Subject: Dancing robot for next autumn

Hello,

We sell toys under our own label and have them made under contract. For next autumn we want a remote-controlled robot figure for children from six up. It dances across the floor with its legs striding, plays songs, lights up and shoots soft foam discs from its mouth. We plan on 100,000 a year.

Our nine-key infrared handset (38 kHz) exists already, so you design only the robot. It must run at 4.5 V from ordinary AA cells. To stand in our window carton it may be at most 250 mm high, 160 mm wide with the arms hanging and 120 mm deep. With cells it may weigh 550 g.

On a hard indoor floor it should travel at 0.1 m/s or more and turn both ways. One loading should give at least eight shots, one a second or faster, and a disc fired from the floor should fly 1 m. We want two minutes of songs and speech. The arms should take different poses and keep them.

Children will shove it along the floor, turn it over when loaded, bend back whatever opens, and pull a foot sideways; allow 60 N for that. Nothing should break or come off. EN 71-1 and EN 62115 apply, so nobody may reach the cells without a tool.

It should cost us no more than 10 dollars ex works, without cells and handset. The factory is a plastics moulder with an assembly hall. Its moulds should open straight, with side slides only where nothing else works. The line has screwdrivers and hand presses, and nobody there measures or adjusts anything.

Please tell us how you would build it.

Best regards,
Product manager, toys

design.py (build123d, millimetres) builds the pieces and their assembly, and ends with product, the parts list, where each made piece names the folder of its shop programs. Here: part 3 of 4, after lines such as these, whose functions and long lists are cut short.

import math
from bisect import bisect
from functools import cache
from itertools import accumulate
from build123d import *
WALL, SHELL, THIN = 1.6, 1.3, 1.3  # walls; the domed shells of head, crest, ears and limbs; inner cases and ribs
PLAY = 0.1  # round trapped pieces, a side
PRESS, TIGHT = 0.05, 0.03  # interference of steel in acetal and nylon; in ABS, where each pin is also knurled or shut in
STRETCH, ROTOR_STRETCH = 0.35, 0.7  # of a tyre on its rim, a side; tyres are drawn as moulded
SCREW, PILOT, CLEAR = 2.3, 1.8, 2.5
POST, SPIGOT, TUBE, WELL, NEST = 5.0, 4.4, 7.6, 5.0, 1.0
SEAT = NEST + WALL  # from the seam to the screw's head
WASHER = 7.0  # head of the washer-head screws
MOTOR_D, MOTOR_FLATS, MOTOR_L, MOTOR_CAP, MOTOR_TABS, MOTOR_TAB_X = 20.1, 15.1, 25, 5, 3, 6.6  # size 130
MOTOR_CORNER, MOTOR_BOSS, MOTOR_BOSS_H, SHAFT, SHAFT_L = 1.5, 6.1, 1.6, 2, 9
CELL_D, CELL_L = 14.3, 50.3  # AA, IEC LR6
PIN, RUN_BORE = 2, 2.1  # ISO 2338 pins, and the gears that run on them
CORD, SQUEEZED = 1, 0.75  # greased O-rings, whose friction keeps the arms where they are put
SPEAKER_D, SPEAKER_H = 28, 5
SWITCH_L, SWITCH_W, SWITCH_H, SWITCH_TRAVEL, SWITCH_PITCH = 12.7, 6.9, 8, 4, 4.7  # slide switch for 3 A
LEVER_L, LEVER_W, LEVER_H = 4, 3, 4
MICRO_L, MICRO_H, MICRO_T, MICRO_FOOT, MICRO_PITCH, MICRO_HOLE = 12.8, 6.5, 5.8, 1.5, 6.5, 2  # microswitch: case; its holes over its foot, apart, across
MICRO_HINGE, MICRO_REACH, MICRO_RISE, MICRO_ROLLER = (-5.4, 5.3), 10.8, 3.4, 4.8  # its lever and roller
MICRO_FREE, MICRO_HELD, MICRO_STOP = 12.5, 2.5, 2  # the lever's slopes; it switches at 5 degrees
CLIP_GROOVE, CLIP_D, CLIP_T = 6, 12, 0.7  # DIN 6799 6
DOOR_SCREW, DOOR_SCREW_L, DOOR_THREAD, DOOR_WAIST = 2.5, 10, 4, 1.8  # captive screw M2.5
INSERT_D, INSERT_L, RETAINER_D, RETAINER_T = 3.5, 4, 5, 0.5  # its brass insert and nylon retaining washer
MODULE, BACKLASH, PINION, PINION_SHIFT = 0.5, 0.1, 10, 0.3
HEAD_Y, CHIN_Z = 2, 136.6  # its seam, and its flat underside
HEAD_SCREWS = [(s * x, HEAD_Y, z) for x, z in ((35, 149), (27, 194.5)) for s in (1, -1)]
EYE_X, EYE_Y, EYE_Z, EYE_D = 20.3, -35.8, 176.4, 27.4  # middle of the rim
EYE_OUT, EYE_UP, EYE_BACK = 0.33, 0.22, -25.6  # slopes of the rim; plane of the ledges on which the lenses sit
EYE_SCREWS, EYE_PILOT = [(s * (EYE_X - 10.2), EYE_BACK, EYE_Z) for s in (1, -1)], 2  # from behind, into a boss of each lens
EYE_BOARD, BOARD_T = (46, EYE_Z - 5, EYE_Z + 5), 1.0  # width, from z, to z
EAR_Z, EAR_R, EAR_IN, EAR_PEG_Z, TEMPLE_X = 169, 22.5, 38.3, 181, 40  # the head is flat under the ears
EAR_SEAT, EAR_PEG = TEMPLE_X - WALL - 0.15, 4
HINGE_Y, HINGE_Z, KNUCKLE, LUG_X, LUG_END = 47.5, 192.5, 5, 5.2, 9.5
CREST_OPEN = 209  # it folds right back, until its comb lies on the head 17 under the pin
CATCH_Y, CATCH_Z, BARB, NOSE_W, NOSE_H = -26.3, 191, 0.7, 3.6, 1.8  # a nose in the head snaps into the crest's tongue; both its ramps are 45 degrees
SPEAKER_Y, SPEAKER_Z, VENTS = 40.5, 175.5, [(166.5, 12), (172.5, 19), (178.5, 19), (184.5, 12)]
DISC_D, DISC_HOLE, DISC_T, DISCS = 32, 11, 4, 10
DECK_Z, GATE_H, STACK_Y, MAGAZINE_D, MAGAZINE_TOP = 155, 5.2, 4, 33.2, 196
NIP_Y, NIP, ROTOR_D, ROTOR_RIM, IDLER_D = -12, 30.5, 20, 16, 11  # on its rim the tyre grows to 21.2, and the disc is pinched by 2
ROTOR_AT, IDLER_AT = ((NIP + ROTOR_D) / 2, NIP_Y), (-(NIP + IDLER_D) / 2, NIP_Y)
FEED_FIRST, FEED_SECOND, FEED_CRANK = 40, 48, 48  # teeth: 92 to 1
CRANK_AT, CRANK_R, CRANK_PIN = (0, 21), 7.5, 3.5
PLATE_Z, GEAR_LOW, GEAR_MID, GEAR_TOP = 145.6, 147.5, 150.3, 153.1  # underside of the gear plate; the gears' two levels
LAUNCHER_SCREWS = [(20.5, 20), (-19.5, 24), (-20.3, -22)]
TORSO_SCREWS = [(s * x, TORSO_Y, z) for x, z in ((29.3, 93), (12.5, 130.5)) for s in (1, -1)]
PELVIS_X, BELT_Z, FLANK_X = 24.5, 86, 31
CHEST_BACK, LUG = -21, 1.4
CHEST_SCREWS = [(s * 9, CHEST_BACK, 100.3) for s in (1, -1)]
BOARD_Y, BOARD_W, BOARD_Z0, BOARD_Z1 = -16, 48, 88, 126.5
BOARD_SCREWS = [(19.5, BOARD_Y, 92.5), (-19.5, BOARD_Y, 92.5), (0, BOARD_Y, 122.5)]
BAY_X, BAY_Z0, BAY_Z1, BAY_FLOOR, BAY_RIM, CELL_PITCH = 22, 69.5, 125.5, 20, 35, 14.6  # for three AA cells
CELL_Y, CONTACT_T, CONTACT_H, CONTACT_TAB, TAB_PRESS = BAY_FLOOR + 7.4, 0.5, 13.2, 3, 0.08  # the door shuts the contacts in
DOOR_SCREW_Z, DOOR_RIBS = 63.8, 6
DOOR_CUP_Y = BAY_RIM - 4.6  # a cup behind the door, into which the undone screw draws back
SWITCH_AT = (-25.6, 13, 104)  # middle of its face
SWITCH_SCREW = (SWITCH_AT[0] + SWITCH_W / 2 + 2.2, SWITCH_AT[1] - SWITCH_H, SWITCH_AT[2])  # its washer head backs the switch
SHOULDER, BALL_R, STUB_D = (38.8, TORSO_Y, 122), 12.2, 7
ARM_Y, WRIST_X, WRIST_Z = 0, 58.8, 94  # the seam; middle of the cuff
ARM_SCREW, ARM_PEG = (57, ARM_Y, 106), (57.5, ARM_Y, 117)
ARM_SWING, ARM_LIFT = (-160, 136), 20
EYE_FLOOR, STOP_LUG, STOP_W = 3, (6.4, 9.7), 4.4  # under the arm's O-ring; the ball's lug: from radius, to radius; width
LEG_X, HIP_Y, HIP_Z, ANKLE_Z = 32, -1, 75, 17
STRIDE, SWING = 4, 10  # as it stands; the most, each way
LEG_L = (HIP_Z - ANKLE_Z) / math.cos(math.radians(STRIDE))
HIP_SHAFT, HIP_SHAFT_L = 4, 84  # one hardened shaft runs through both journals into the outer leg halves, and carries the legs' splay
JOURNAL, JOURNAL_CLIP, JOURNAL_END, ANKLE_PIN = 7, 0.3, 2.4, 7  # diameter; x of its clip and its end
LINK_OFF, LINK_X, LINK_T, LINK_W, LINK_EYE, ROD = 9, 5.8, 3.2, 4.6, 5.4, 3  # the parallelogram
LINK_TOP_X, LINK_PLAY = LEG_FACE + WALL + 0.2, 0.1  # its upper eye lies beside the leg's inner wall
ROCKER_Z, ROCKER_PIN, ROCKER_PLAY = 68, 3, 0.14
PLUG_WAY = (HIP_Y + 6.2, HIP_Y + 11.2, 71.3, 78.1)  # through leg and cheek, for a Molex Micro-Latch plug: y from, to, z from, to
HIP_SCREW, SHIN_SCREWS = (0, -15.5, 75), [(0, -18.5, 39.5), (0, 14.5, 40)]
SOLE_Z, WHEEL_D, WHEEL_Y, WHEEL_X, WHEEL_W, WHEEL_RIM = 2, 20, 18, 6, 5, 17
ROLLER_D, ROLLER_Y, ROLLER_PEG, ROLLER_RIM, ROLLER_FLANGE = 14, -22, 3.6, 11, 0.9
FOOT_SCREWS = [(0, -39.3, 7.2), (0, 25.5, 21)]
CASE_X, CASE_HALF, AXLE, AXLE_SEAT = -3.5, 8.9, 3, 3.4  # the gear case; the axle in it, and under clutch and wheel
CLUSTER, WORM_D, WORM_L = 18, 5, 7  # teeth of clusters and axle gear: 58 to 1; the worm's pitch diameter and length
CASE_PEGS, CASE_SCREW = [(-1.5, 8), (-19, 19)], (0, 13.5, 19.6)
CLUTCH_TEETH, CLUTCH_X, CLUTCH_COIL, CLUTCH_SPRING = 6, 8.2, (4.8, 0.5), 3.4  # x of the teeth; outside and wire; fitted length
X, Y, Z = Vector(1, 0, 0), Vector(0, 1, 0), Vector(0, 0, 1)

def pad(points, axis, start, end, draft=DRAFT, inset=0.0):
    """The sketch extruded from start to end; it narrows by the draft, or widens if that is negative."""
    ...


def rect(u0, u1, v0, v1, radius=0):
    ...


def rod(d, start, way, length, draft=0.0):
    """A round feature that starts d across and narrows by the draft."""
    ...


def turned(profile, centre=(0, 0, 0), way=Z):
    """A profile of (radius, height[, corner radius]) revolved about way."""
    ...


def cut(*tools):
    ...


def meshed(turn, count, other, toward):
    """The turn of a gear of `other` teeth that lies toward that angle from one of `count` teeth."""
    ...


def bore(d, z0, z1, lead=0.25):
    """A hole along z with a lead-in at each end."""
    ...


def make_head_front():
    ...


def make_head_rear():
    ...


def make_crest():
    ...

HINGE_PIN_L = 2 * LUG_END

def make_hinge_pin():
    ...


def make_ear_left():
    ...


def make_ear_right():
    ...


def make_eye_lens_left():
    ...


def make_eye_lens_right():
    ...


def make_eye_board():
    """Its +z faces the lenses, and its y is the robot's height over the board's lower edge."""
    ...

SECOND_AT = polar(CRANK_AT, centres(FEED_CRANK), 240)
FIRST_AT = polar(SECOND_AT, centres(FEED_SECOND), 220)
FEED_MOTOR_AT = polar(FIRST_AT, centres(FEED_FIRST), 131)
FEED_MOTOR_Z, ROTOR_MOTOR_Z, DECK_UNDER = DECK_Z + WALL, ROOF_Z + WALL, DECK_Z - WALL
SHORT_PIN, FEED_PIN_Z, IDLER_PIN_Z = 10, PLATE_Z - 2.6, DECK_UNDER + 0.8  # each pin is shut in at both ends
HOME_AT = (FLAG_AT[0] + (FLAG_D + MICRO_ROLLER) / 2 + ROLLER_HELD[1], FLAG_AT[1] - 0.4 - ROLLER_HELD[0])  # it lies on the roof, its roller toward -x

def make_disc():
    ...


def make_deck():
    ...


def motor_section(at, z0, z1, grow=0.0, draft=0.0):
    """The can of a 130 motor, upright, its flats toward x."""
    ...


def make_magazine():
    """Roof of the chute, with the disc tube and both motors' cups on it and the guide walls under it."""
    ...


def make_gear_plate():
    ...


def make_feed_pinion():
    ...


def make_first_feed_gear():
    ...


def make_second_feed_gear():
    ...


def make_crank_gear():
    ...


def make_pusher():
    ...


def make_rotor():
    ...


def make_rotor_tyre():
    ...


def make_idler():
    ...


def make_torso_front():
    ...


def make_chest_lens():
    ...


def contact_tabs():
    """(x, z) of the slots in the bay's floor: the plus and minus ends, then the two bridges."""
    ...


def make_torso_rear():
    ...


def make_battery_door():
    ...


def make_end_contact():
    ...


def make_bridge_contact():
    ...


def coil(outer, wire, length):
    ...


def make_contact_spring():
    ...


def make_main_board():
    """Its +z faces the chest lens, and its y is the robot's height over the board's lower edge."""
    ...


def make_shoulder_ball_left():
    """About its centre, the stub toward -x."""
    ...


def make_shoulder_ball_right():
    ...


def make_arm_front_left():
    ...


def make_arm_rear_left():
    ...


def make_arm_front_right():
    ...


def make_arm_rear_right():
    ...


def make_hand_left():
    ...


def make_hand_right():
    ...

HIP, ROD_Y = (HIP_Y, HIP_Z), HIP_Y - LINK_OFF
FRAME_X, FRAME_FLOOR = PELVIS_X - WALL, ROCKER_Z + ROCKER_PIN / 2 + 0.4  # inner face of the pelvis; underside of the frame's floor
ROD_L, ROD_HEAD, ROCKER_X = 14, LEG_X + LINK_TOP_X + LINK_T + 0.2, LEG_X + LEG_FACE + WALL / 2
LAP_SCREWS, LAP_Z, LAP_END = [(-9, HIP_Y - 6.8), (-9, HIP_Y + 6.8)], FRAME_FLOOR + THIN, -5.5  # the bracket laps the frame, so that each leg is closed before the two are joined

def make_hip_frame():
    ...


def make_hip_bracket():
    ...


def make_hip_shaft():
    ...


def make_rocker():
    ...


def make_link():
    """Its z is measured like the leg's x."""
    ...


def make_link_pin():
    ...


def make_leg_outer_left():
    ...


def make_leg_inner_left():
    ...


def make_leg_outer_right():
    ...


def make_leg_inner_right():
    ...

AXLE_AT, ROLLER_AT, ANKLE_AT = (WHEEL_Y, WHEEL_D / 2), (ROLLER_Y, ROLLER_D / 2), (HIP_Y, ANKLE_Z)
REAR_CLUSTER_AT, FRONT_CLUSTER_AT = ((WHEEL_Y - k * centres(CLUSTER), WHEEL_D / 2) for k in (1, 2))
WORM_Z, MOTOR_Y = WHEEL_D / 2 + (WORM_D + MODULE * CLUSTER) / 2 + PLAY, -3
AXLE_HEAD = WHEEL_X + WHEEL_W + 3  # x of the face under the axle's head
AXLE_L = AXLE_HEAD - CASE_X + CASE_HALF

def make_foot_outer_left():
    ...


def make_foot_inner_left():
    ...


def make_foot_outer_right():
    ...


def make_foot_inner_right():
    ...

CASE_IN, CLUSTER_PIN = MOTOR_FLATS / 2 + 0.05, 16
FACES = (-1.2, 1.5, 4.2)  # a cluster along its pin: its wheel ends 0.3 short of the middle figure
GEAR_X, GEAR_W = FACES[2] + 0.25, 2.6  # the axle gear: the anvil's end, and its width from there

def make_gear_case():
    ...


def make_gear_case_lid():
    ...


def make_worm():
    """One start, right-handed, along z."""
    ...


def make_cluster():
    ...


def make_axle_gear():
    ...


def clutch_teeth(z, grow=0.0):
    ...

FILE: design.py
def make_clutch_hub():
    """Along z, which is measured like the foot's x. Its ridges slip in the wheel's grooves when the toy is pushed."""
    start = CASE_X + CASE_HALF + 0.2
    with BuildPart() as hub:
        add(rod(9, (0, 0, start), Z, CLUTCH_X - start))
        add(clutch_teeth(CLUTCH_X))
        cut(bore(AXLE_SEAT - 2 * PRESS, start, CLUTCH_X))
    return hub.part


def make_wheel():
    r, end = WHEEL_RIM / 2, WHEEL_X + WHEEL_W
    with BuildPart() as wheel:
        add(turned([(0, CLUTCH_X), (r - 1.5, CLUTCH_X), (r - 1.4, WHEEL_X), (r - 0.3, WHEEL_X), (r - 0.035, WHEEL_X + 0.3), (r + 0.005, end - 1), (r + 0.7, end - 1), (r + 0.7, end), (4, end), (3.6, AXLE_HEAD - CLUTCH_SPRING), (0, AXLE_HEAD - CLUTCH_SPRING)]))
        cut(*clutch_teeth(CLUTCH_X, 0.02), bore(AXLE_SEAT + 0.1, CLUTCH_X, AXLE_HEAD - CLUTCH_SPRING, 0.15))
    return wheel.part


def make_tyre():
    with BuildPart() as tyre:  # stretched over the rim
        add(turned([(WHEEL_RIM / 2 - STRETCH, WHEEL_X), (WHEEL_D / 2, WHEEL_X, 0.7), (WHEEL_D / 2, WHEEL_X + WHEEL_W - 1, 0.7), (WHEEL_RIM / 2 - STRETCH, WHEEL_X + WHEEL_W - 1)]))
    return tyre.part


def make_clutch_spring():
    return coil(*CLUTCH_COIL, CLUTCH_SPRING)


AXLE_STEP = CASE_X + CASE_HALF + PLAY - AXLE_HEAD  # wheel and clutch hub slip freely over the gear's knurl, onto the thicker seat
AXLE_PROFILE = [(0, -AXLE_L), (AXLE / 2 - 0.3, -AXLE_L), (AXLE / 2, -AXLE_L + 0.4), (AXLE / 2, AXLE_STEP), (AXLE_SEAT / 2, AXLE_STEP + 0.4), (AXLE_SEAT / 2, -0.15), (AXLE_SEAT / 2 + 0.15, 0),
                (2.7, 0), (2.7, 0.9), (2.4, 1.2), (0, 1.2)]


def make_axle():
    with BuildPart() as axle:
        add(turned(AXLE_PROFILE))
    return axle.part


def make_roller():
    r, flange, end = ROLLER_RIM / 2, WHEEL_X + ROLLER_FLANGE, WHEEL_X + WHEEL_W
    with BuildPart() as roller:
        add(turned([(0, WHEEL_X - 0.2), (3, WHEEL_X - 0.2), (3, WHEEL_X), (r + 0.7, WHEEL_X), (r + 0.7, flange), (r + 0.005, flange), (r - 0.035, end - 0.6), (r - 0.3, end - 0.3), (r - 1.1, end - 0.3),
                    (r - 1.2, WHEEL_X + 1.6), (3.1, WHEEL_X + 1.6), (3, end), (0, end)]))
        cut(bore(ROLLER_PEG + 0.2, WHEEL_X - 0.2, end))
    return roller.part


def make_roller_tyre():
    start, end = WHEEL_X + ROLLER_FLANGE, WHEEL_X + WHEEL_W - 0.4
    with BuildPart() as tyre:  # stretched over the rim; its grip keeps the toy from swivelling while the legs stride
        add(turned([(ROLLER_RIM / 2 - STRETCH, start), (ROLLER_D / 2, start, 0.7), (ROLLER_D / 2, end, 0.7), (ROLLER_RIM / 2 - STRETCH, end)]))
    return tyre.part


# Bought parts

def make_motor():
    with BuildPart() as motor:
        add(Rot(0, 0, 90) * motor_section((0, 0), MOTOR_CAP - MOTOR_L, 0))
        fillet(motor.faces().sort_by(Axis.Z)[-1].edges(), 0.9)
        add(Rot(0, 0, 90) * motor_section((0, 0), -MOTOR_L, MOTOR_CAP - MOTOR_L, -0.5))  # end cap
        add([rod(MOTOR_BOSS, (0, 0, 0), Z, MOTOR_BOSS_H), rod(MOTOR_BOSS, (0, 0, -MOTOR_L), -Z, MOTOR_TABS / 2)])
        add([pad(rect(s * MOTOR_TAB_X - 0.2, s * MOTOR_TAB_X + 0.2, -1, 1), "z", -MOTOR_L, -MOTOR_L - MOTOR_TABS, 0) for s in (1, -1)])
        cut(rod(SHAFT + 0.04, (0, 0, -2.6), Z, 5))
    return motor.part


def make_motor_shaft():
    return dowel(SHAFT, SHAFT_L + 2.5, -2.5)


def dowel(d, length, start=0.0):
    with BuildPart() as pin:
        add(rod(d, (0, 0, start), Z, length))
        chamfer(pin.edges().filter_by(GeomType.CIRCLE), 0.2)
    return pin.part


def tapping_screw(length, flange=0.0):
    head = [(flange / 2, 0), (flange / 2, 0.6), (2.1, 0.6), (2.1, 1.3)] if flange else [(2.2, 0), (2.2, 1.1)]
    with BuildPart() as screw:
        add(turned([(0, -length), (0.25, -length), (SCREW / 2, 1.84 - length), (SCREW / 2, 0), *head, (1.45, 1.9), (0, 1.9)]))
        cut(pad(rect(-1.2, 1.2, -0.25, 0.25), "z", 2, 0.8, 0), pad(rect(-0.25, 0.25, -1.2, 1.2), "z", 2, 0.8, 0))
    return screw.part


def make_door_screw():
    r, waist, start = DOOR_SCREW / 2, DOOR_WAIST / 2, DOOR_THREAD - DOOR_SCREW_L
    with BuildPart() as screw:
        add(turned([(0, -DOOR_SCREW_L), (r - 0.3, -DOOR_SCREW_L), (r, 0.3 - DOOR_SCREW_L), (r, start), (waist, start), (waist, 0), (2.5, 0), (2.5, 2.1, 1.2), (0, 2.1)]))
        cut(pad(rect(-1.3, 1.3, -0.3, 0.3), "z", 2.2, 0.8, 0), pad(rect(-0.3, 0.3, -1.3, 1.3), "z", 2.2, 0.8, 0))
    return screw.part


def make_door_retainer():
    """It is forced over the thread, and grips the waist."""
    return coil(RETAINER_D, (RETAINER_D - DOOR_WAIST + PRESS) / 2, RETAINER_T)


def make_door_insert():
    with BuildPart() as insert:
        add(rod(INSERT_D, (0, 0, 0), -Z, INSERT_L))
        cut(rod(DOOR_SCREW, (0, 0, 0), -Z, INSERT_L))
    return insert.part


def make_hip_clip():
    """Open toward +x."""
    with BuildPart() as clip:
        with BuildSketch():
            Circle(CLIP_D / 2)
            Circle(CLIP_GROOVE / 2, mode=Mode.SUBTRACT)
            Polygon((0, -2.55), (2, -2.55), (CLIP_D / 2, -3.4), (CLIP_D / 2, 3.4), (2, 2.55), (0, 2.55), align=None, mode=Mode.SUBTRACT)
        extrude(amount=CLIP_T)
    return clip.part


MICRO_TOP, MICRO_PLUNGER_X, MICRO_PLUNGER, MICRO_WIDE, MICRO_PINS, MICRO_PIN_L = MICRO_H - MICRO_FOOT, -1.5, 1.6, 3.2, (-5.08, 0, 5.08), 3.5

def make_home_switch():
    """A broad side on z = 0, the origin between its holes, its lever toward +y."""
    with BuildPart() as case:
        add(pad(rect(-MICRO_L / 2, MICRO_L / 2, -MICRO_FOOT, MICRO_TOP, 0.4), "z", 0, MICRO_T, 0))
        cut(*(rod(MICRO_HOLE, (s * MICRO_PITCH / 2, 0, 0), Z, MICRO_T) for s in (1, -1)))
        with Locations((MICRO_PLUNGER_X, MICRO_TOP - 1.4, MICRO_T / 2)):
            Box(MICRO_PLUNGER + 0.9, 2.8, MICRO_PLUNGER + 0.1, mode=Mode.SUBTRACT)  # the plunger's guide
        with Locations((*MICRO_HINGE, MICRO_T / 2)):
            Cylinder(0.65, MICRO_WIDE + 0.2, mode=Mode.SUBTRACT)  # the lever's hinge
        with Locations([(x, -MICRO_FOOT - MICRO_PIN_L / 2, MICRO_T / 2) for x in MICRO_PINS]):
            Box(0.5, MICRO_PIN_L, 1.2)  # terminals
    return case.part


def make_home_lever():
    """As the pusher holds it, at home."""
    over = MICRO_HINGE[1] + (MICRO_PLUNGER_X - MICRO_HINGE[0]) * math.tan(math.radians(MICRO_HELD))
    with BuildPart() as lever:
        with Locations(Location((*MICRO_HINGE, MICRO_T / 2), (0, 0, MICRO_HELD))):
            Cylinder(0.6, MICRO_WIDE)
            with Locations((MICRO_REACH / 2, 0, 0)):
                Box(MICRO_REACH, 0.3, MICRO_WIDE)
            with Locations([(MICRO_REACH, MICRO_RISE / 2 + 0.3, s * (MICRO_WIDE / 2 - 0.15)) for s in (1, -1)]):
                Box(2, MICRO_RISE + 0.9, 0.3)
            with Locations((MICRO_REACH, MICRO_RISE, 0)):
                Cylinder(MICRO_ROLLER / 2, MICRO_WIDE - 0.6)
                Cylinder(0.6, MICRO_WIDE + 0.4)
        add(rod(MICRO_PLUNGER, (MICRO_PLUNGER_X, over - 0.05, MICRO_T / 2), -Y, 2))
    return lever.part


def o_ring(inside):
    with BuildPart() as ring:
        Torus((inside + CORD) / 2, CORD / 2)
    return ring.part


def make_cell():
    with BuildPart() as cell:
        add(turned([(0, 0), (CELL_D / 2, 0, 0.5), (CELL_D / 2, CELL_L - 1.2, 0.5), (2.55, CELL_L - 1.2), (2.55, CELL_L), (0, CELL_L)]))
    return cell.part


def make_switch():
    """Its base on z = 0; the lever slides along x."""
    with BuildPart() as body:
        with Locations((0, 0, SWITCH_H / 2)):
            Box(SWITCH_L - 0.4, SWITCH_W - 0.4, SWITCH_H)  # base
            with Locations((0, 0, 0.4)):
                Box(SWITCH_L, SWITCH_W, SWITCH_H - 0.8)  # steel frame folded round it
            with Locations((0, 0, SWITCH_H / 2)):
                Box(LEVER_L + SWITCH_TRAVEL + 0.2, LEVER_W + 0.2, 2, mode=Mode.SUBTRACT)
        with Locations([(x, 0, -1.2) for x in (-SWITCH_PITCH, 0, SWITCH_PITCH)]):
            Box(1.2, 0.4, 4)
    return body.part


def make_switch_lever():
    with BuildPart() as lever:
        with Locations((-SWITCH_TRAVEL / 2, 0, SWITCH_H - 0.95)):
            Box(LEVER_L, LEVER_W, LEVER_H + 0.95, align=(Align.CENTER, Align.CENTER, Align.MIN))
    return lever.part


SPEAKER_RIM, SPEAKER_RIM_H, SPEAKER_TRAY, SPEAKER_FLOOR, SPEAKER_CUP, SPEAKER_VENT = 2, 0.6, 2.6, 22, 13.5, 2.2


def make_speaker_basket():
    a, b, g = SPEAKER_D / 2 - SPEAKER_RIM - 0.8, SPEAKER_FLOOR / 2, -SPEAKER_RIM_H
    with BuildPart() as basket:
        with BuildSketch(Plane.XZ):  # 0.5 mm sheet, pressed to a tray with a flat rim
            with BuildLine():
                Polyline((0, -SPEAKER_TRAY), (b, -SPEAKER_TRAY), (a, g), (SPEAKER_D / 2, g), (SPEAKER_D / 2, g - 0.5), (a + 0.5, g - 0.5), (b + 0.4, -SPEAKER_TRAY - 0.5), (0, -SPEAKER_TRAY - 0.5), close=True)
            make_face()
        revolve(axis=Axis.Z)
        with PolarLocations((SPEAKER_CUP + SPEAKER_FLOOR) / 4, 6):
            Cylinder(SPEAKER_VENT / 2, 100, mode=Mode.SUBTRACT)
        with Locations((0, 0, -SPEAKER_H)):
            Cylinder(SPEAKER_CUP / 2, SPEAKER_H - SPEAKER_TRAY, align=(Align.CENTER, Align.CENTER, Align.MIN))  # the magnet in its cup
        fillet(basket.edges().group_by(Axis.Z)[0], 0.5)
    return basket.part


def make_speaker_cone():
    a, g, c = SPEAKER_D / 2 - SPEAKER_RIM, -SPEAKER_RIM_H, SPEAKER_CUP * 0.36
    roll, low = 0.07 * SPEAKER_D, -SPEAKER_TRAY + 0.6
    with BuildPart() as cone:
        with BuildSketch(Plane.XZ):  # rim, roll, cone and dome: one curve drawn twice, 0.25 mm apart
            with BuildLine():
                for up in (0, 0.25):
                    Line((a - 0.02, g + up), (a - 0.8, g + up))
                    ThreePointArc((a - 0.8, g + up), (a - 0.8 - roll / 2, g + up + 0.1 * roll), (a - 0.8 - roll, g + up))
                    Line((a - 0.8 - roll, g + up), (c, low + up))
                    ThreePointArc((c, low + up), (c / 2, low + up + 0.19 * c), (0, low + up + 0.25 * c))
                Line((a - 0.02, g), (a - 0.02, g + 0.25))
                Line((0, low + 0.25 * c), (0, low + 0.25 * c + 0.25))
            make_face()
        revolve(axis=Axis.Z)
    return cone.part


def make_speaker_gasket():
    with BuildPart() as gasket:
        Cylinder(SPEAKER_D / 2, SPEAKER_RIM_H, align=(Align.CENTER, Align.CENTER, Align.MAX))
        Cylinder(SPEAKER_D / 2 - SPEAKER_RIM, SPEAKER_RIM_H, align=(Align.CENTER, Align.CENTER, Align.MAX), mode=Mode.SUBTRACT)
    return gasket.part


def make_speaker_terminals():
    wide = (SPEAKER_FLOOR - SPEAKER_CUP) / 2 - 0.6
    with BuildPart() as terminals:
        with Locations((0, -(SPEAKER_FLOOR + SPEAKER_CUP) / 4, -SPEAKER_TRAY - 0.5)):
            Box(SPEAKER_CUP * 0.38, wide, 0.6, align=(Align.CENTER, Align.CENTER, Align.MAX))
        with Locations((-SPEAKER_CUP * 0.1, -(SPEAKER_FLOOR + SPEAKER_CUP) / 4, -SPEAKER_TRAY - 1.1), (SPEAKER_CUP * 0.1, -(SPEAKER_FLOOR + SPEAKER_CUP) / 4, -SPEAKER_TRAY - 1.1)):
            Cylinder(min(wide, SPEAKER_CUP * 0.2) * 0.4, 0.2, align=(Align.CENTER, Align.CENTER, Align.MAX))  # solder
    return terminals.part


# Where things stand. s is 1 on the robot's left and -1 on its right.

SIDES, STEP = (1, -1), LEG_L * math.sin(math.radians(STRIDE))
ROCKER_TURN, ROCKER_SWING = (math.degrees(math.asin((HIP_Z - ROCKER_Z) * math.tan(math.radians(a)) / ROCKER_X)) for a in (STRIDE, SWING + 0.5))
REAR_TURN = meshed(90, PINION, CLUSTER, 0)
SECOND_TURN = meshed(90, FEED_CRANK, PINION, 240)
FIRST_TURN = meshed(SECOND_TURN, FEED_SECOND, PINION, 220)
CELLS = [(-CELL_PITCH, 1), (0, -1), (CELL_PITCH, 1)]  # x, and which way the plus pole points


def facing(at, way, turn=0.0, x_dir=None):
    """A place whose z points along way."""
    return Plane(Vector(at), x_dir=x_dir or (Y if abs(way.X) else X), z_dir=way).location * Rot(0, 0, turn)


def leg(s):
    return Pos(s * LEG_X, *HIP) * Rot(s * STRIDE, 0, 0) * Pos(0, -HIP_Y, -HIP_Z)


def foot(s):
    return Pos(s * LEG_X, s * STEP, 0)


def case(s):
    return foot(s) * Pos(s * CASE_X, 0, 0)


def on_axle(s, x=0.0):
    return foot(s) * facing((s * x, *AXLE_AT), X * s)


def seats(spots, way, rise=SEAT):
    return [facing(Vector(p) + way * rise, way) for p in spots]


def point(place, *p):
    return [round(v, 3) for v in (place * Pos(*p)).position]


def lead(colour, *way, d=0.9):
    """A stranded wire through (body, point) pairs: 0.9 across is 28 AWG, 1.3 is 24 AWG."""
    points = [Vector(p) for _, p in way]
    turns = [(b - a).normalized() for a, b in zip(points, points[1:])]
    return {"d": d, "finish": f"{colour} plastic", "through": [[body, list(p), list((a + b).normalized())] for (body, _), p, a, b in zip(way, points, turns[:1] + turns, turns + turns[-1:])]}


SOCKETS = {"battery": (0, 92), "left": (10, 92), "right": (-10, 92), "rotor": (17.5, 122), "speaker": (-8.7, 122), "feed": (-17.5, 122), "eyes": (8.7, 122), "home": (-12, 98.2)}  # on the main board, (x, z)
PLUG_PITCH, KEYED_PITCH = 2, {"battery": 2.5, "speaker": 1.5, "home": 1.25}  # JST PH for the head's motors and lamps, Molex Micro-Latch for the feet; JST XH, JST ZH, Molex PicoBlade
EYE_PADS = (1.8, EYE_Z)  # on the eye board


def plug(name, k):
    (x, z), pin = SOCKETS[name], k * KEYED_PITCH.get(name, PLUG_PITCH) / 2
    return [(x + pin, BOARD_Y + BOARD_T, z), (x + pin, BOARD_Y + 8.5, z)]


def foot_lead(s, k):
    side = "left" if s > 0 else "right"
    way = PLUG_WAY[0] + 2.1 + k * 0.5
    trunk = [*plug(side, k * s), (s * (11 + k), 1 + k * 0.5, 88), (s * 15.5, way, 78), (s * 21, way, HIP_Z), (s * 24, way, HIP_Z)]
    thigh = [(-4.5, way, HIP_Z), (0, 7.5 + k * 0.5, 70.5), (1 + k * 0.6, 5, 58), (3 + k * 0.6, 3, 44)]
    tab = [(6.5, -31.5, 21.5), (1, -31.5, 23), (CASE_X + 0.8, -30.3, WORM_Z + MOTOR_TAB_X)] if k < 0 else [(9, -30.5, 20), (5, -33, 14.5), (CASE_X + 0.8, -30.3, WORM_Z - MOTOR_TAB_X)]
    shoe = [(8.5 + k * 0.6, 1, 33), (10.8 + k * 0.5, -4, 25), (10.8 + k * 0.5, -14, 23.2), (9.4 + k * 0.5, -22, 22.8), *tab]
    return lead("red" if k > 0 else "black", *(("torso", p) for p in trunk), *((f"{side} leg", point(leg(s), s * x, y, z)) for x, y, z in thigh), *((f"{side} foot", point(foot(s), s * x, y, z)) for x, y, z in shoe))


def head_lead(name, k):
    x, y = {"rotor": (5, -1), "speaker": (-1.5, 0), "feed": (-5, -1.5), "eyes": (-2, -7), "home": (1.8, -1)}[name]
    d, sx = k * 0.55, SOCKETS[name][0]
    up = [((sx + x) / 2 + k, y - 1 + d * (name in ("rotor", "feed")), 110 if name == "home" else 123.5), (x + d, y, 130), (x + d, y, 139)]
    rotor_tab, feed_tab = ROTOR_MOTOR_Z + MOTOR_L + 2.3, FEED_MOTOR_Z + MOTOR_L + 2.3
    rest = {"rotor": [(11, 3 + d, 142.3), (23, 10 + d, 143.3), (28.3 + d, 20, 148), (28.5 + d, 24, 156), (27 + d, 16, 175), (23 + d, 3, 187), *([(22, -11, 189.3)] if k < 0 else []), (ROTOR_AT[0] - 1.5, NIP_Y + k * MOTOR_TAB_X, rotor_tab)],
            "feed": [(-11, 5 + d, 142.2), (-23, 11 + d, 143.3), (-28.3 + d, 20, 148), (-28.5 + d, 24.5, 156), (-27 + d, 25, 175), (-24 + d, 20, 183.5), *([(-22.8, 8.4, 184.3)] if k < 0 else []), (FEED_MOTOR_AT[0] + 1.5, FEED_MOTOR_AT[1] + k * MOTOR_TAB_X, feed_tab)],
            "speaker": [(-6, 13 + d, 141.8), (-12.5, 27 + d, 143), (-19.3 + d, 32.3, 149), (-22.5 + d, 32.5, 156), (-21, 31 + d, 166), (-14.5, 31 + d, 174 + d), (-8.9, SPEAKER_Y - 4.4, SPEAKER_Z + k * 1.35)],
            "home": [(6, 9 + d, 141.8), (15, 22 + d, 142.8), (21 + d, 31, 149), (22.5 + d, 32, 156), (20, 30 + d, 164), (13, HOME_AT[1] + 2 * k - 3, 164.7), (HOME_AT[0] + MICRO_FOOT + MICRO_PIN_L, HOME_AT[1] + MICRO_PINS[k > 0], ROTOR_MOTOR_Z + MICRO_T / 2)],
            "eyes": [(-5, -8 + d, 142), (-14, -11 + d, 142.6), (-24, -14 + d, 143.5), (-29.5 + d, -18, 148), (-31 + d, -19, 156), (-27, -18 + d, 170), (-8, -18.5, EYE_PADS[1] + d), (k * EYE_PADS[0], EYE_BACK + THIN + BOARD_T, EYE_PADS[1])]}[name]
    return lead("red" if k > 0 else "black", *(("torso", p) for p in [*plug(name, k), *up, *rest]))


def supply_leads():
    (plus_x, plus_z), (minus_x, minus_z), (x, y, z), tab = *contact_tabs()[:2], SWITCH_AT, BAY_FLOOR - 4.5
    pins = y - SWITCH_H - 3
    ways = [("red", [(plus_x, tab, plus_z), (plus_x - 3, 10, plus_z - 6), (-8, 4, 113), (-19, -1.5, z + 5.5), (x, pins, z + SWITCH_PITCH)]),
            ("red", [(x, pins, z), (-19, -1.5, z - 1), (-7, 1, 98), *plug("battery", -1)[::-1]]),
            ("black", [(minus_x, tab, minus_z), (minus_x + 2, 12, 75), (-4, 9, 87), (1, 0, 91), *plug("battery", 1)[::-1]])]
    return [lead(colour, *(("torso", p) for p in way), d=1.3) for colour, way in ways]


if __name__ == "__main__":
    screw, washer_screw, motor, shaft, disc, cell = tapping_screw(8), tapping_screw(6, WASHER), make_motor(), make_motor_shaft(), make_disc(), make_cell()
    short_pin, long_pin, link_pin, link = dowel(PIN, SHORT_PIN), dowel(PIN, CLUSTER_PIN), make_link_pin(), make_link()
    gear_case, case_lid, worm, cluster, axle_gear, axle, hub = make_gear_case(), make_gear_case_lid(), make_worm(), make_cluster(), make_axle_gear(), make_axle(), make_clutch_hub()
    wheel, tyre, clutch_spring, roller, roller_tyre, hip_clip = make_wheel(), make_tyre(), make_clutch_spring(), make_roller(), make_roller_tyre(), make_hip_clip()
    end_contact, bridge_contact, contact_spring = make_end_contact(), make_bridge_contact(), make_contact_spring()
    motors = [*(case(s) * facing((0, MOTOR_Y, WORM_Z), Y, x_dir=Z) for s in SIDES), facing((*ROTOR_AT, ROTOR_MOTOR_Z), -Z, x_dir=Y), facing((*FEED_MOTOR_AT, FEED_MOTOR_Z), -Z, x_dir=Y)]
    speaker, switch, home = facing((0, SPEAKER_Y, SPEAKER_Z), Y, x_dir=Z), facing(Vector(SWITCH_AT) - Y * SWITCH_H, Y, x_dir=Z), facing((*HOME_AT, ROTOR_MOTOR_Z), Z, 90)
    stack, bay_end = [Pos(0, STACK_Y, DECK_Z + k * DISC_T) for k in range(DISCS)], {1: BAY_Z1 - CONTACT_T, -1: BAY_Z0 + CONTACT_T}
    assembly = Compound(children=[
        make_torso_front(),  # Torso front-1
        make_torso_rear(),  # Torso rear-1
        make_chest_lens(),  # Chest lens-1
        facing((0, BOARD_Y + BOARD_T, BOARD_Z0), -Y) * make_main_board(),  # Main board-1
        make_battery_door(),  # Battery door-1
        facing((0, BAY_RIM, DOOR_SCREW_Z), -Y) * make_door_retainer(),  # Door retainer-1
        facing((0, DOOR_CUP_Y, DOOR_SCREW_Z), Y) * make_door_insert(),  # Door insert-1
        *[Pos(s * CELL_PITCH, BAY_FLOOR, bay_end[s] - CONTACT_T * (s < 0)) * end_contact for s in SIDES],  # End contact
        *[Pos(-s * CELL_PITCH / 2, BAY_FLOOR, bay_end[s] - CONTACT_T * (s < 0)) * bridge_contact for s in SIDES],  # Bridge contact
        *[facing((x, CELL_Y, bay_end[-up]), Z * up) * contact_spring for x, up in CELLS],  # Contact spring
        *[facing((x, CELL_Y, bay_end[up] - up * CELL_L), Z * up) * cell for x, up in CELLS],  # Cell
        switch * make_switch(),  # Switch-1
        switch * make_switch_lever(),  # Switch lever-1
        make_head_front(),  # Head front-1
        make_head_rear(),  # Head rear-1
        make_crest(),  # Crest-1
        facing((-HINGE_PIN_L / 2, HINGE_Y, HINGE_Z), X) * make_hinge_pin(),  # Hinge pin-1
        make_ear_left(),  # Ear left-1
        make_ear_right(),  # Ear right-1
        make_eye_lens_left(),  # Eye lens left-1
        make_eye_lens_right(),  # Eye lens right-1
        facing((0, EYE_BACK + THIN + BOARD_T, EYE_BOARD[1]), -Y) * make_eye_board(),  # Eye board-1
        speaker * make_speaker_basket(),  # Speaker basket-1
        speaker * make_speaker_cone(),  # Speaker cone-1
        speaker * make_speaker_gasket(),  # Speaker gasket-1
        speaker * make_speaker_terminals(),  # Speaker terminals-1
        make_deck(),  # Deck-1
        make_magazine(),  # Magazine-1
        make_gear_plate(),  # Gear plate-1
        *[Pos(*p, FEED_PIN_Z) * short_pin for p in (FIRST_AT, SECOND_AT, CRANK_AT)],  # Feed pin
        Pos(*FEED_MOTOR_AT, GEAR_MID - 0.3) * Rot(0, 0, meshed(FIRST_TURN, FEED_FIRST, PINION, 131)) * make_feed_pinion(),  # Feed pinion-1
        Pos(*FIRST_AT, GEAR_TOP) * Rot(0, 0, FIRST_TURN) * Rot(180, 0, 0) * make_first_feed_gear(),  # First feed gear-1
        Pos(*SECOND_AT, GEAR_LOW) * Rot(0, 0, SECOND_TURN) * make_second_feed_gear(),  # Second feed gear-1
        Pos(*CRANK_AT, GEAR_TOP) * Rot(0, 0, 90) * make_crank_gear(),  # Crank gear-1
        Pos(0, 0, DECK_Z + 0.05) * make_pusher(),  # Pusher-1
        home * make_home_switch(),  # Home switch-1
        home * make_home_lever(),  # Home lever-1
        Pos(*ROTOR_AT, DECK_Z + 0.3) * make_rotor(),  # Rotor-1
        Pos(*ROTOR_AT, DECK_Z + 1.2) * make_rotor_tyre(),  # Rotor tyre-1
        Pos(*IDLER_AT, DECK_Z + 0.15) * make_idler(),  # Idler-1
        Pos(*IDLER_AT, IDLER_PIN_Z) * short_pin,  # Idler pin-1
        *[place * disc for place in stack[0::3]],  # Red disc
        *[place * disc for place in stack[1::3]],  # Yellow disc
        *[place * disc for place in stack[2::3]],  # Blue disc
        *[place * motor for place in motors],  # Motor
        *[place * shaft for place in motors],  # Motor shaft
        Pos(SHOULDER) * make_shoulder_ball_left(),  # Shoulder ball left-1
        Pos(-SHOULDER[0], *SHOULDER[1:]) * make_shoulder_ball_right(),  # Shoulder ball right-1
        make_arm_front_left(),  # Arm front left-1
        make_arm_rear_left(),  # Arm rear left-1
        make_hand_left(),  # Hand left-1
        make_arm_front_right(),  # Arm front right-1
        make_arm_rear_right(),  # Arm rear right-1
        make_hand_right(),  # Hand right-1
        make_hip_frame(),  # Hip frame-1
        make_hip_bracket(),  # Hip bracket-1
        facing((-HIP_SHAFT_L / 2, *HIP), X) * make_hip_shaft(),  # Hip shaft-1
        *[facing((s * (LEG_X + JOURNAL_CLIP + 0.025), *HIP), X * s, 180) * hip_clip for s in SIDES],  # Hip clip
        *[facing((s * (FLANK_X - WALL - SQUEEZED / 2), *SHOULDER[1:]), X) * o_ring(STUB_D) for s in SIDES],  # Shoulder damper
        *[facing((s * SHOULDER[0], ARM_Y + EYE_FLOOR + SQUEEZED / 2, SHOULDER[2]), Y) * o_ring(POST) for s in SIDES],  # Arm damper
        Pos(0, HIP_Y, ROCKER_Z) * Rot(0, 0, ROCKER_TURN) * make_rocker(),  # Rocker-1
        *[facing((s * ROD_HEAD, ROD_Y, HIP_Z), X * s) * link_pin for s in SIDES],  # Link pin
        *[facing((s * LEG_X, ROD_Y, HIP_Z), X * s, STRIDE + 180 * (s < 0)) * link for s in SIDES],  # Link
        leg(1) * make_leg_outer_left(),  # Leg outer left-1
        leg(1) * make_leg_inner_left(),  # Leg inner left-1
        leg(-1) * make_leg_outer_right(),  # Leg outer right-1
        leg(-1) * make_leg_inner_right(),  # Leg inner right-1
        foot(1) * make_foot_outer_left(),  # Foot outer left-1
        foot(1) * make_foot_inner_left(),  # Foot inner left-1
        foot(-1) * make_foot_outer_right(),  # Foot outer right-1
        foot(-1) * make_foot_inner_right(),  # Foot inner right-1
        *[case(s) * gear_case for s in SIDES],  # Gear case
        *[case(s) * case_lid for s in SIDES],  # Gear case lid
        *[case(s) * facing((-CLUSTER_PIN / 2, *p), X) * long_pin for s in SIDES for p in (FRONT_CLUSTER_AT, REAR_CLUSTER_AT)],  # Cluster pin
        *[case(s) * facing((0, FRONT_CLUSTER_AT[0] - 3 * math.pi * MODULE, WORM_Z), Y, x_dir=-Z) * worm for s in SIDES],  # Worm
        *[case(s) * facing((x, *p), X, turn) * cluster for s in SIDES for x, p, turn in ((0, FRONT_CLUSTER_AT, 90), (FACES[1] - FACES[0], REAR_CLUSTER_AT, REAR_TURN))],  # Cluster
        *[case(s) * facing((GEAR_X, *AXLE_AT), X, meshed(REAR_TURN, PINION, CLUSTER, 0)) * axle_gear for s in SIDES],  # Axle gear
        *[on_axle(s, AXLE_HEAD) * axle for s in SIDES],  # Axle
        *[on_axle(s) * hub for s in SIDES],  # Clutch hub
        *[on_axle(s, AXLE_HEAD - CLUTCH_SPRING) * clutch_spring for s in SIDES],  # Clutch spring
        *[on_axle(s) * wheel for s in SIDES],  # Wheel
        *[on_axle(s) * tyre for s in SIDES],  # Tyre
        *[foot(s) * facing((0, *ROLLER_AT), X * s) * roller for s in SIDES],  # Roller
        *[foot(s) * facing((0, *ROLLER_AT), X * s) * roller_tyre for s in SIDES],  # Roller tyre
        *[place * screw for place in seats(HEAD_SCREWS, Y)],  # Head screw
        *[place * screw for place in seats(TORSO_SCREWS, Y)],  # Torso screw
        *[place * screw for place in seats(EYE_SCREWS, Y, THIN + BOARD_T) + seats(BOARD_SCREWS, Y, BOARD_T)],  # Board screw
        *[place * screw for place in seats(CHEST_SCREWS, Y, LUG)],  # Lens screw
        facing((0, BAY_RIM + THIN, DOOR_SCREW_Z), Y) * make_door_screw(),  # Door screw-1
        *[facing((*p, DECK_UNDER - WALL), -Z) * screw for p in LAUNCHER_SCREWS],  # Launcher screw
        *[facing((*p, LAP_Z + THIN), Z) * screw for p in LAP_SCREWS],  # Frame screw
        *[place * screw for place in seats([(s * ARM_SCREW[0], *ARM_SCREW[1:]) for s in SIDES], Y)],  # Arm screw
        *[leg(s) * place * screw for s in SIDES for place in seats(SHIN_SCREWS, -X * s)],  # Leg screw
        *[foot(s) * place * screw for s in SIDES for place in seats(FOOT_SCREWS, -X * s)],  # Foot screw
        *[case(s) * seats([CASE_SCREW], X)[0] * screw for s in SIDES],  # Case screw
        *[facing((s * EAR_SEAT, HEAD_Y, EAR_Z), -X * s) * washer_screw for s in SIDES],  # Ear screw
        *[facing((s * SHOULDER[0], ARM_Y + EYE_FLOOR + SQUEEZED, SHOULDER[2]), Y) * washer_screw for s in SIDES],  # Shoulder screw
        *[leg(s) * seats([HIP_SCREW], X * s)[0] * washer_screw for s in SIDES],  # Hip screw
        facing((0, HIP_Y, FRAME_FLOOR - ROCKER_PIN - 0.6), -Z) * washer_screw,  # Rocker screw-1
        facing(SWITCH_SCREW, -Y) * washer_screw,  # Switch screw-1
    ])

    WHITE, RED, GREEN, NATURAL = "white plastic", "#f2361f plastic", "translucent #143f3b plastic", "#ece6d6 plastic"
    MADE = [("ABS", WHITE, "Torso front, Torso rear, Battery door, Head front, Head rear, Arm front left, Arm rear left, Arm front right, Arm rear right, Leg outer left, Leg inner left, Leg outer right, Leg inner right, Hip frame, Hip bracket"),
            ("ABS", RED, "Crest, Ear left, Ear right, Deck, Magazine, Gear plate, Shoulder ball left, Shoulder ball right, Foot outer left, Foot inner left, Foot outer right, Foot inner right"),
            ("ABS", "grey plastic", "Wheel"), ("PVC", RED, "Hand left, Hand right"), ("PC", GREEN, "Chest lens, Eye lens left, Eye lens right"),
            ("acetal (POM)", NATURAL, "First feed gear, Second feed gear, Crank gear, Rotor, Idler, Rocker, Link, Cluster, Clutch hub"), ("acetal (POM)", "grey plastic", "Roller"),
            ("PA6", NATURAL, "Feed pinion, Worm, Axle gear, Pusher, Gear case, Gear case lid"), ("TPE", "dark grey rubber", "Rotor tyre, Tyre, Roller tyre"), ("cold-heading steel C10C", "zinc steel", "Axle, Link pin"), ("bolt steel 23MnB4", "zinc steel", "Hinge pin, Hip shaft"),
            ("brass C260", "nickel", "End contact, Bridge contact"), ("spring steel", "nickel", "Contact spring"), ("stainless steel 304", "steel", "Clutch spring"), ("FR4", "green", "Main board, Eye board")]
    MICROSWITCH = "snap-action switch 12.8 x 6.5 x 5.8 with roller lever, 1 A, solder pins"
    MOTOR, SPEAKER, SWITCH = "small brushed DC motor 130, 6 V, 12500 rpm, 100 nF across its brushes", "small loudspeaker 28 x 5, 8 ohm, 0.5 W", "slide switch SPDT, 12.7 x 6.9, 4 mm travel, lever 4"
    WASHER_SCREW = {"bought": "washer-head tapping screw 2.3 x 6", "material": "steel", "finish": "zinc steel", "grams": 0.4, "threads": [{"male": True, "d": SCREW, "pitch": -1.0, "from": [0, 0, 0], "to": [0, 0, -6]}]}
    DISC_STACK = [f"{('Red', 'Yellow', 'Blue')[k % 3]} disc-{k // 3 + 1}" for k in range(DISCS)]
    SPEAKER_PARTS = [f"Speaker {part}-1" for part in ("basket", "cone", "gasket", "terminals")]
    SPRUNG_CONTACTS = ["End contact-2", "Bridge contact-1", "Bridge contact-2"]
    LIMBS = [(1, 1, "left"), (2, -1, "right")]  # copy number, side, name

    def copies(name, *numbers):
        return [f"{name}-{n}" for n in numbers]

    def put(names, way=None, travel=0):
        return {"put": [names] if isinstance(names, str) else names, **({"from": list(way), "travel": travel} if way else {})}

    def hinge(name, on, moves, at, axis, **more):
        return {"name": name, "type": "hinge", "on": on, "moves": moves, "at": list(at), "axis": list(axis), **more}

    def limb_bodies(n, s, side):
        return {f"{side} leg": [f"Leg outer {side}-1", f"Leg inner {side}-1", f"Hip screw-{n}", *copies("Leg screw", 2 * n - 1, 2 * n)], f"{side} link": [f"Link-{n}"],
                f"{side} foot": [f"Foot outer {side}-1", f"Foot inner {side}-1", f"Gear case-{n}", f"Gear case lid-{n}", f"Motor-{n}", f"Case screw-{n}", *copies("Foot screw", 2 * n - 1, 2 * n), *copies("Cluster pin", 2 * n - 1, 2 * n)],
                f"{side} wheel": [f"{name}-{n}" for name in ("Axle", "Axle gear", "Clutch hub", "Clutch spring", "Wheel", "Tyre")], f"{side} roller": [f"Roller-{n}", f"Roller tyre-{n}"],
                f"{side} rear cluster": [f"Cluster-{2 * n}"], f"{side} front cluster": [f"Cluster-{2 * n - 1}"], f"{side} worm": [f"Worm-{n}", f"Motor shaft-{n}"],
                f"{side} shoulder": [f"Shoulder ball {side}-1", f"Shoulder screw-{n}", f"Shoulder damper-{n}", f"Arm damper-{n}"], f"{side} arm": [f"Arm front {side}-1", f"Arm rear {side}-1", f"Hand {side}-1", f"Arm screw-{n}"]}

    def limb_joints(n, s, side):
        swing, ball_at = [-SWING - s * STRIDE, SWING - s * STRIDE], (s * SHOULDER[0], *SHOULDER[1:])
        turning = {"wheel": (foot(s), s * (WHEEL_X + 2), AXLE_AT), "roller": (foot(s), s * (WHEEL_X + 2), ROLLER_AT), "rear cluster": (case(s), 4, REAR_CLUSTER_AT), "front cluster": (case(s), 1, FRONT_CLUSTER_AT)}
        # The wheels work the hips, which run free: with one wheel kept to two thirds speed by its worm, the other swings the legs from stop to stop with 0.4 N at most.
        # Only there does it turn the toy, which takes 0.7 N against the four tyres. The arms are posed by hand.
        # Ankle and link follow the hip, whose slot stops all three
        return [hinge(f"{side} hip", "torso", f"{side} leg", (s * (LEG_X - 3), *HIP), X, range=[swing[0] - 0.1 * (s < 0), swing[1] + 0.1 * (s < 0)], holds_by="load"),
                hinge(f"{side} ankle", f"{side} leg", f"{side} foot", point(foot(s), 0, *ANKLE_AT), X, range=[-swing[1] - 0.5, 0.5 - swing[0]]),
                hinge(f"{side} link", "torso", f"{side} link", (s * (LEG_X + LINK_TOP_X + LINK_T / 2), ROD_Y, HIP_Z), X, range=[swing[0] - 0.5, swing[1] + 0.5]),
                *(hinge(f"{side} {name}", f"{side} foot", f"{side} {name}", point(place, x, *at), X) for name, (place, x, at) in turning.items()),
                hinge(f"{side} worm", f"{side} foot", f"{side} worm", point(case(s), 0, MOTOR_Y, WORM_Z), Y),
                hinge(f"{side} shoulder", "torso", f"{side} shoulder", (s * FLANK_X, *SHOULDER[1:]), X, holds_by=[f"Shoulder damper-{n}", "Torso front-1"], range=list(ARM_SWING)),
                hinge(f"{side} arm lift", f"{side} shoulder", f"{side} arm", Vector(ball_at) + Y * 6, -Y * s, range=[0, ARM_LIFT], holds_by=[f"Arm damper-{n}", f"Arm rear {side}-1"])]

    def limb_groups(n, s, side):
        out, pair = X * s, (2 * n - 1, 2 * n)
        return [{"group": f"{side} motor", "steps": [put([f"Motor-{n}", f"Motor shaft-{n}"]), put(f"Worm-{n}", Y, 12)]},
                {"group": f"{side} axle", "steps": [put(f"Wheel-{n}"), put(f"Tyre-{n}", -out, 10), put(f"Clutch hub-{n}", -out, 10), put(f"Clutch spring-{n}", out, 10), put(f"Axle-{n}", out, 32)]},
                {"group": f"{side} drive", "steps": [put(f"Gear case-{n}"), put(copies("Cluster pin", *pair), X, 20), put(f"Cluster-{pair[0]}", X, 15), put(f"@{side} motor", X, 20), put(f"Cluster-{pair[1]}", X, 15),
                                                     put(f"Axle gear-{n}", X, 10), put(f"Gear case lid-{n}", X, 15), put(f"Case screw-{n}", X, 20), put(f"@{side} axle", out, 30)]},
                {"group": f"{side} roller", "steps": [put(f"Roller-{n}"), put(f"Roller tyre-{n}", out, 10)]},
                {"group": f"{side} foot", "steps": [put(f"Foot outer {side}-1"), put([f"@{side} roller", f"Link-{n}"], -out, 20), put(f"@{side} drive", -out, 25), put(f"Foot inner {side}-1", -out, 25), put(copies("Foot screw", *pair), -out, 28)]},
                {"group": f"{side} leg", "steps": [put("Hip frame-1" if s > 0 else "Hip bracket-1"), *([put("Rocker-1", -Z, 12), put("Rocker screw-1", -Z, 12)] if s > 0 else []), put(f"Leg inner {side}-1", out, 40), put(f"Hip clip-{n}", Y, 25),
                                                   put(f"@{side} foot", out, 45),  # its plug is passed through the windows of leg and cheek
                                                   put(f"Link pin-{n}", out, 28), put(f"Leg outer {side}-1", out, 30), put(f"Hip screw-{n}", out, 20), put(copies("Leg screw", *pair), -out, 25)]},
                {"group": f"{side} arm", "steps": [put(f"Arm rear {side}-1"), put([f"Hand {side}-1", f"Shoulder ball {side}-1"], -Y, 22), put(f"Arm front {side}-1", -Y, 25), put(f"Arm damper-{n}", Y, 12), put([f"Arm screw-{n}", f"Shoulder screw-{n}"], Y, 22),
                                                   {"put": [f"Shoulder damper-{n}"], "in_place": "opened"}]},  # the O-ring is stretched over the flange
                {"group": f"{side} ear", "steps": [put(f"Ear {side}-1"), put(f"Ear screw-{n}", -out, 12)]}]

    product = {
        "name": "Remote-controlled disc-shooting dance robot",
        "yearly": 100000,
        "pieces": {
            **{name: {"folder": name.lower().replace(" ", "_"), "material": material, "finish": finish} for material, finish, names in MADE for name in names.split(", ")},
            **{f"{name} disc": {"folder": "disc", "material": "foam", "finish": f"{colour} foam"} for name, colour in (("Red", "#b0284a"), ("Yellow", "#f0c830"), ("Blue", "#40a8e8"))},
            **{f"{name} screw": {"bought": "TAPPING 2.3x8"} for name in ("Head", "Torso", "Board", "Lens", "Launcher", "Frame", "Arm", "Leg", "Foot", "Case")},
            **{f"{name} screw": WASHER_SCREW for name in ("Ear", "Shoulder", "Hip", "Rocker", "Switch")},
            "Cluster pin": {"bought": "ISO2338 2x16"}, "Feed pin": {"bought": "ISO2338 2x10"}, "Idler pin": {"bought": "ISO2338 2x10"},
            "Cell": {"bought": "CELL AA", "grams": 23}, "Hip clip": {"bought": "DIN6799 6"}, "Shoulder damper": {"bought": "ORING 7x1"}, "Arm damper": {"bought": "ORING 5x1"},
            "Door screw": {"bought": "captive pan-head screw M2.5 x 10, waisted shank", "material": "steel", "finish": "zinc steel", "grams": 0.5,
                           "threads": [{"male": True, "d": DOOR_SCREW, "pitch": 0.45, "from": [0, 0, DOOR_THREAD - DOOR_SCREW_L], "to": [0, 0, -DOOR_SCREW_L]}]},
            "Door retainer": {"bought": "nylon retaining washer for M2.5, 1.75 x 5 x 0.5", "material": "PA6", "finish": NATURAL, "grams": 0.01, "flexible": True}, "Door insert": {"bought": "INSERT M2.5x4"},
            "Home switch": {"bought": MICROSWITCH, "material": "pbt", "finish": "black plastic", "grams": 0.52}, "Home lever": {"bought": MICROSWITCH, "material": "stainless steel 301", "finish": "stainless steel", "grams": 0.2},
            "Motor": {"bought": MOTOR, "material": "steel", "finish": "zinc steel", "grams": 16.6}, "Motor shaft": {"bought": MOTOR, "material": "steel", "finish": "steel", "grams": 0.27},
            "Switch": {"bought": SWITCH, "material": "zinc steel", "finish": "zinc steel", "grams": 1.54}, "Switch lever": {"bought": SWITCH, "material": "pom", "finish": "red plastic", "grams": 0.3},
            "Speaker basket": {"bought": SPEAKER, "material": "zinc steel", "finish": "zinc steel", "grams": 5.2},
            "Speaker cone": {"bought": SPEAKER, "material": "paper or polyester film", "finish": "black", "grams": 0.16, "flexible": True},
            "Speaker gasket": {"bought": SPEAKER, "material": "grey board", "finish": "grey", "grams": 0.08},
            "Speaker terminals": {"bought": SPEAKER, "material": "epoxy board with solder pads", "finish": "green", "grams": 0.03}},
        "bodies": {
            "torso": ["Torso front-1"], "crest": ["Crest-1"], "switch lever": ["Switch lever-1"], "rocker": ["Rocker-1"], "rotor": ["Rotor-1", "Rotor tyre-1", "Motor shaft-3"], "idler": ["Idler-1"],
            "feed pinion": ["Feed pinion-1", "Motor shaft-4"], "first feed gear": ["First feed gear-1"], "second feed gear": ["Second feed gear-1"], "crank": ["Crank gear-1"], "pusher": ["Pusher-1"], "home lever": ["Home lever-1"], "lowest disc": DISC_STACK[:1], "stack": DISC_STACK[1:],
            **{name: parts for limb in LIMBS for name, parts in limb_bodies(*limb).items()}},
        "joins": [
            *([a, b, "press"] for n in (1, 2) for a, b in ((f"Worm-{n}", f"Motor shaft-{n}"), (f"Axle gear-{n}", f"Axle-{n}"), (f"Clutch hub-{n}", f"Axle-{n}"), (f"Tyre-{n}", f"Wheel-{n}"), (f"Roller tyre-{n}", f"Roller-{n}"),
                                                           (f"Cluster pin-{2 * n - 1}", f"Gear case-{n}"), (f"Cluster pin-{2 * n}", f"Gear case-{n}"), (f"End contact-{n}", "Torso rear-1"), (f"Bridge contact-{n}", "Torso rear-1"))),
            *([a, b, "press"] for a, b in (("Link pin-1", "Hip frame-1"), ("Link pin-2", "Hip bracket-1"), ("Rotor-1", "Motor shaft-3"), ("Rotor tyre-1", "Rotor-1"), ("Feed pinion-1", "Motor shaft-4"), ("Motor-3", "Magazine-1"),
                                           ("Motor-4", "Magazine-1"), ("Idler pin-1", "Magazine-1"), ("Hinge pin-1", "Head rear-1"), ("Door insert-1", "Torso rear-1"), ("Door retainer-1", "Door screw-1"),
                                           *((pin, "Gear plate-1") for pin in copies("Feed pin", 1, 2, 3)))),
            *([f"Contact spring-{k + 1}", plate, "solder"] for k, plate in enumerate(SPRUNG_CONTACTS)), ["Speaker gasket-1", "Head rear-1", "glue"], ["Home switch-1", "Magazine-1", "glue"],
            *([upper, lower, "rests"] for lower, upper in zip(DISC_STACK[1:], DISC_STACK[2:]))],
        "joints": [
            *(joint for limb in LIMBS for joint in limb_joints(*limb)),
            hinge("rocker", "torso", "rocker", (0, HIP_Y, ROCKER_Z), Z, range=[-ROCKER_SWING - ROCKER_TURN, ROCKER_SWING - ROCKER_TURN]),
            hinge("feed", "torso", "crank", (*CRANK_AT, GEAR_MID), Z), hinge("second feed gear", "torso", "second feed gear", (*SECOND_AT, GEAR_MID), Z),
            hinge("first feed gear", "torso", "first feed gear", (*FIRST_AT, GEAR_MID), Z), hinge("feed pinion", "torso", "feed pinion", (*FEED_MOTOR_AT, FEED_MOTOR_Z), Z),
            {"name": "pusher", "type": "slide", "on": "torso", "moves": "pusher", "at": [0, CRANK_AT[1] + CRANK_R, DECK_Z + 1.5], "axis": [0, -1, 0], "range": [0, 2 * CRANK_R]},
            hinge("home lever", "torso", "home lever", point(home, *MICRO_HINGE, MICRO_T / 2), -Z, range=[MICRO_HELD - MICRO_FREE, MICRO_HELD - MICRO_STOP]),
            hinge("rotor", "torso", "rotor", (*ROTOR_AT, ROTOR_MOTOR_Z), Z), hinge("idler", "torso", "idler", (*IDLER_AT, DECK_Z + 2), Z),
            {"name": "shot", "type": "slide", "on": "torso", "moves": "lowest disc", "at": [0, STACK_Y, DECK_Z + DISC_T / 2], "axis": [0, -1, 0], "range": [0, 110], "loose": True, "comes_out": True},
            {"name": "load", "type": "slide", "on": "torso", "moves": "stack", "at": [0, STACK_Y, DECK_Z + DISC_T], "axis": [0, 0, 1], "range": [0, 60], "loose": True, "comes_out": True, "after": {"crest catch": 5, "crest": 90}},
            hinge("crest", "torso", "crest", (0, HINGE_Y, HINGE_Z), -X, range=[0, CREST_OPEN], holds_by="hand", after={"crest catch": 5}),
            {"name": "power", "type": "slide", "on": "torso", "moves": "switch lever", "at": list(SWITCH_AT), "axis": [0, 0, 1], "range": [0, SWITCH_TRAVEL]}],
        "followers": [{"joint": "home lever", "between": ["Home lever-1", "Pusher-1"], "toward": -1}],
        "limbs": [{"name": "crest catch", "of": "Crest-1", "box": [[-4.4, CATCH_Y - 0.6, CATCH_Z - 3.4], [4.4, CATCH_Y + 1.6, 202]], "at": [0, CATCH_Y + 0.55, 202], "axis": [1, 0, 0], "range": [0, 5]}],
        # A lowered hand ends the shoulder's swing at the ear. Forced on, the arm lifts aside with 1.5 N and turns all round
        "stops": [*({"joint": f"{side} arm lift", "at": at, "between": [f"Arm rear {side}-1", f"Shoulder ball {side}-1"]} for n, s, side in LIMBS for at in (0, ARM_LIFT)),
                  *({"joint": f"{side} hip", "at": k * SWING - s * STRIDE, "between": [f"Leg inner {side}-1", f"Link pin-{n}"]} for n, s, side in LIMBS for k in (1, -1)),
                  *({"joint": f"{side} shoulder", "at": at, "between": [f"Hand {side}-1", f"Ear {side}-1"]} for n, s, side in LIMBS for at in ARM_SWING),
                  {"joint": "crest", "at": 0, "between": ["Crest-1", "Head front-1"]}, {"joint": "crest", "at": CREST_OPEN, "between": ["Crest-1", "Head rear-1"]}],
        "loops": [*({"between": [f"{side} link", f"{side} foot"], "at": point(foot(s), s * (LINK_X + LINK_T / 2), ROD_Y, ANKLE_Z), "axis": [1, 0, 0]} for n, s, side in LIMBS),
                  # As the rocker turns, its pins slide down the legs' slots and a little inward.
                  *({"between": [f"{side} leg", "rocker"], "type": "slot", "at": point(Pos(0, HIP_Y, ROCKER_Z) * Rot(0, 0, ROCKER_TURN), s * ROCKER_X, 0, 0), "axis": [1, 0, 0], "along": point(Rot(s * STRIDE, 0, 0), s * (HIP_Z - ROCKER_Z) / ROCKER_X, 0, 1)} for n, s, side in LIMBS),
                  {"between": ["pusher", "crank"], "type": "slot", "at": [0, CRANK_AT[1] + CRANK_R, DECK_Z + 1.5], "axis": [0, 0, 1], "along": [1, 0, 0]}],
        "couples": [*(couple for n, s, side in LIMBS for couple in (
            {"follows": f"{side} rear cluster", "drive": f"{side} wheel", "ratio": -CLUSTER / PINION, "between": [f"Cluster-{2 * n}", f"Axle gear-{n}"]},
            {"follows": f"{side} front cluster", "drive": f"{side} rear cluster", "ratio": -CLUSTER / PINION, "between": [f"Cluster-{2 * n - 1}", f"Cluster-{2 * n}"]},
            {"follows": f"{side} worm", "drive": f"{side} front cluster", "ratio": CLUSTER, "between": [f"Worm-{n}", f"Cluster-{2 * n - 1}"]})),
            {"follows": "second feed gear", "drive": "feed", "ratio": -FEED_CRANK / PINION, "between": ["Second feed gear-1", "Crank gear-1"]},
            {"follows": "first feed gear", "drive": "second feed gear", "ratio": -FEED_SECOND / PINION, "between": ["First feed gear-1", "Second feed gear-1"]},
            {"follows": "feed pinion", "drive": "first feed gear", "ratio": -FEED_FIRST / PINION, "between": ["Feed pinion-1", "First feed gear-1"]}],
        # On 4.5 V the 6 V motor runs free at 9000 rpm, is rated at 0.7 mN m, and stalls at 2.6 mN m and 0.75 A. Speeds are those under the working load.
        # The feet's 58 to 1 pass 40% of the torque, and their clutches slip at 34 mN m; the feed's 92 to 1 pass 70%. Only the worms brake.
        "drives": [*({"joint": f"{side} wheel", "by": [f"Motor-{n}", f"Motor shaft-{n}"], "rated": 0.016, "peak": 0.034, "speed": 790, "brake": False} for n, s, side in LIMBS),
                   {"joint": "rotor", "by": ["Motor-3", "Motor shaft-3"], "rated": 0.0007, "peak": 0.0026, "speed": 52000, "brake": False},
                   {"joint": "feed", "by": ["Motor-4", "Motor shaft-4"], "rated": 0.045, "peak": 0.16, "speed": 520, "brake": False}],
        "rolls": {"along": [0, -1, 0], "wheels": [[f"{side} {joint}", f"{name}-{n}"] for n, s, side in LIMBS for joint, name in (("wheel", "Tyre"), ("roller", "Roller tyre"))]},
        # Motor rail: three AA cells, 4.5 V, 1.2 A running and 3 A at most, by the slide switch (3 A, the only stop) to J1 and the resettable fuse F1. Q13 and Q14 in the return block cells put in backwards.
        # Logic rail: 4.3 V and 3 mA, through the diode D3 from the motor rail; C4 (470 uF) holds it within 0.35 V through a start of 50 ms. It feeds the controller U1 and, through the filter R5, C5, the infrared receiver U2.
        # U1 starts the motors one after another, and times each move, so that none stays stalled. While the legs stride, it runs the feet in turn at two thirds speed. Feet: the H-bridges Q5 to Q12, J2 and J3, two wires down each leg. Rotor: Q1, J4.
        # Feed: Q2, J5; it runs until the home switch (J8) closes, after each shot and at switching on. Speaker: the voice chip U3, with 170 s of songs and speech and its own bridge output, J6.
        # Eye lamps: Q4, J7. These ten wires pass the neck. The chest lamps are on the main board.
        "cables": [*supply_leads(), *(foot_lead(s, k) for s in SIDES for k in (1, -1)), *(head_lead(name, k) for name in ("rotor", "feed", "speaker", "eyes", "home") for k in (1, -1))],
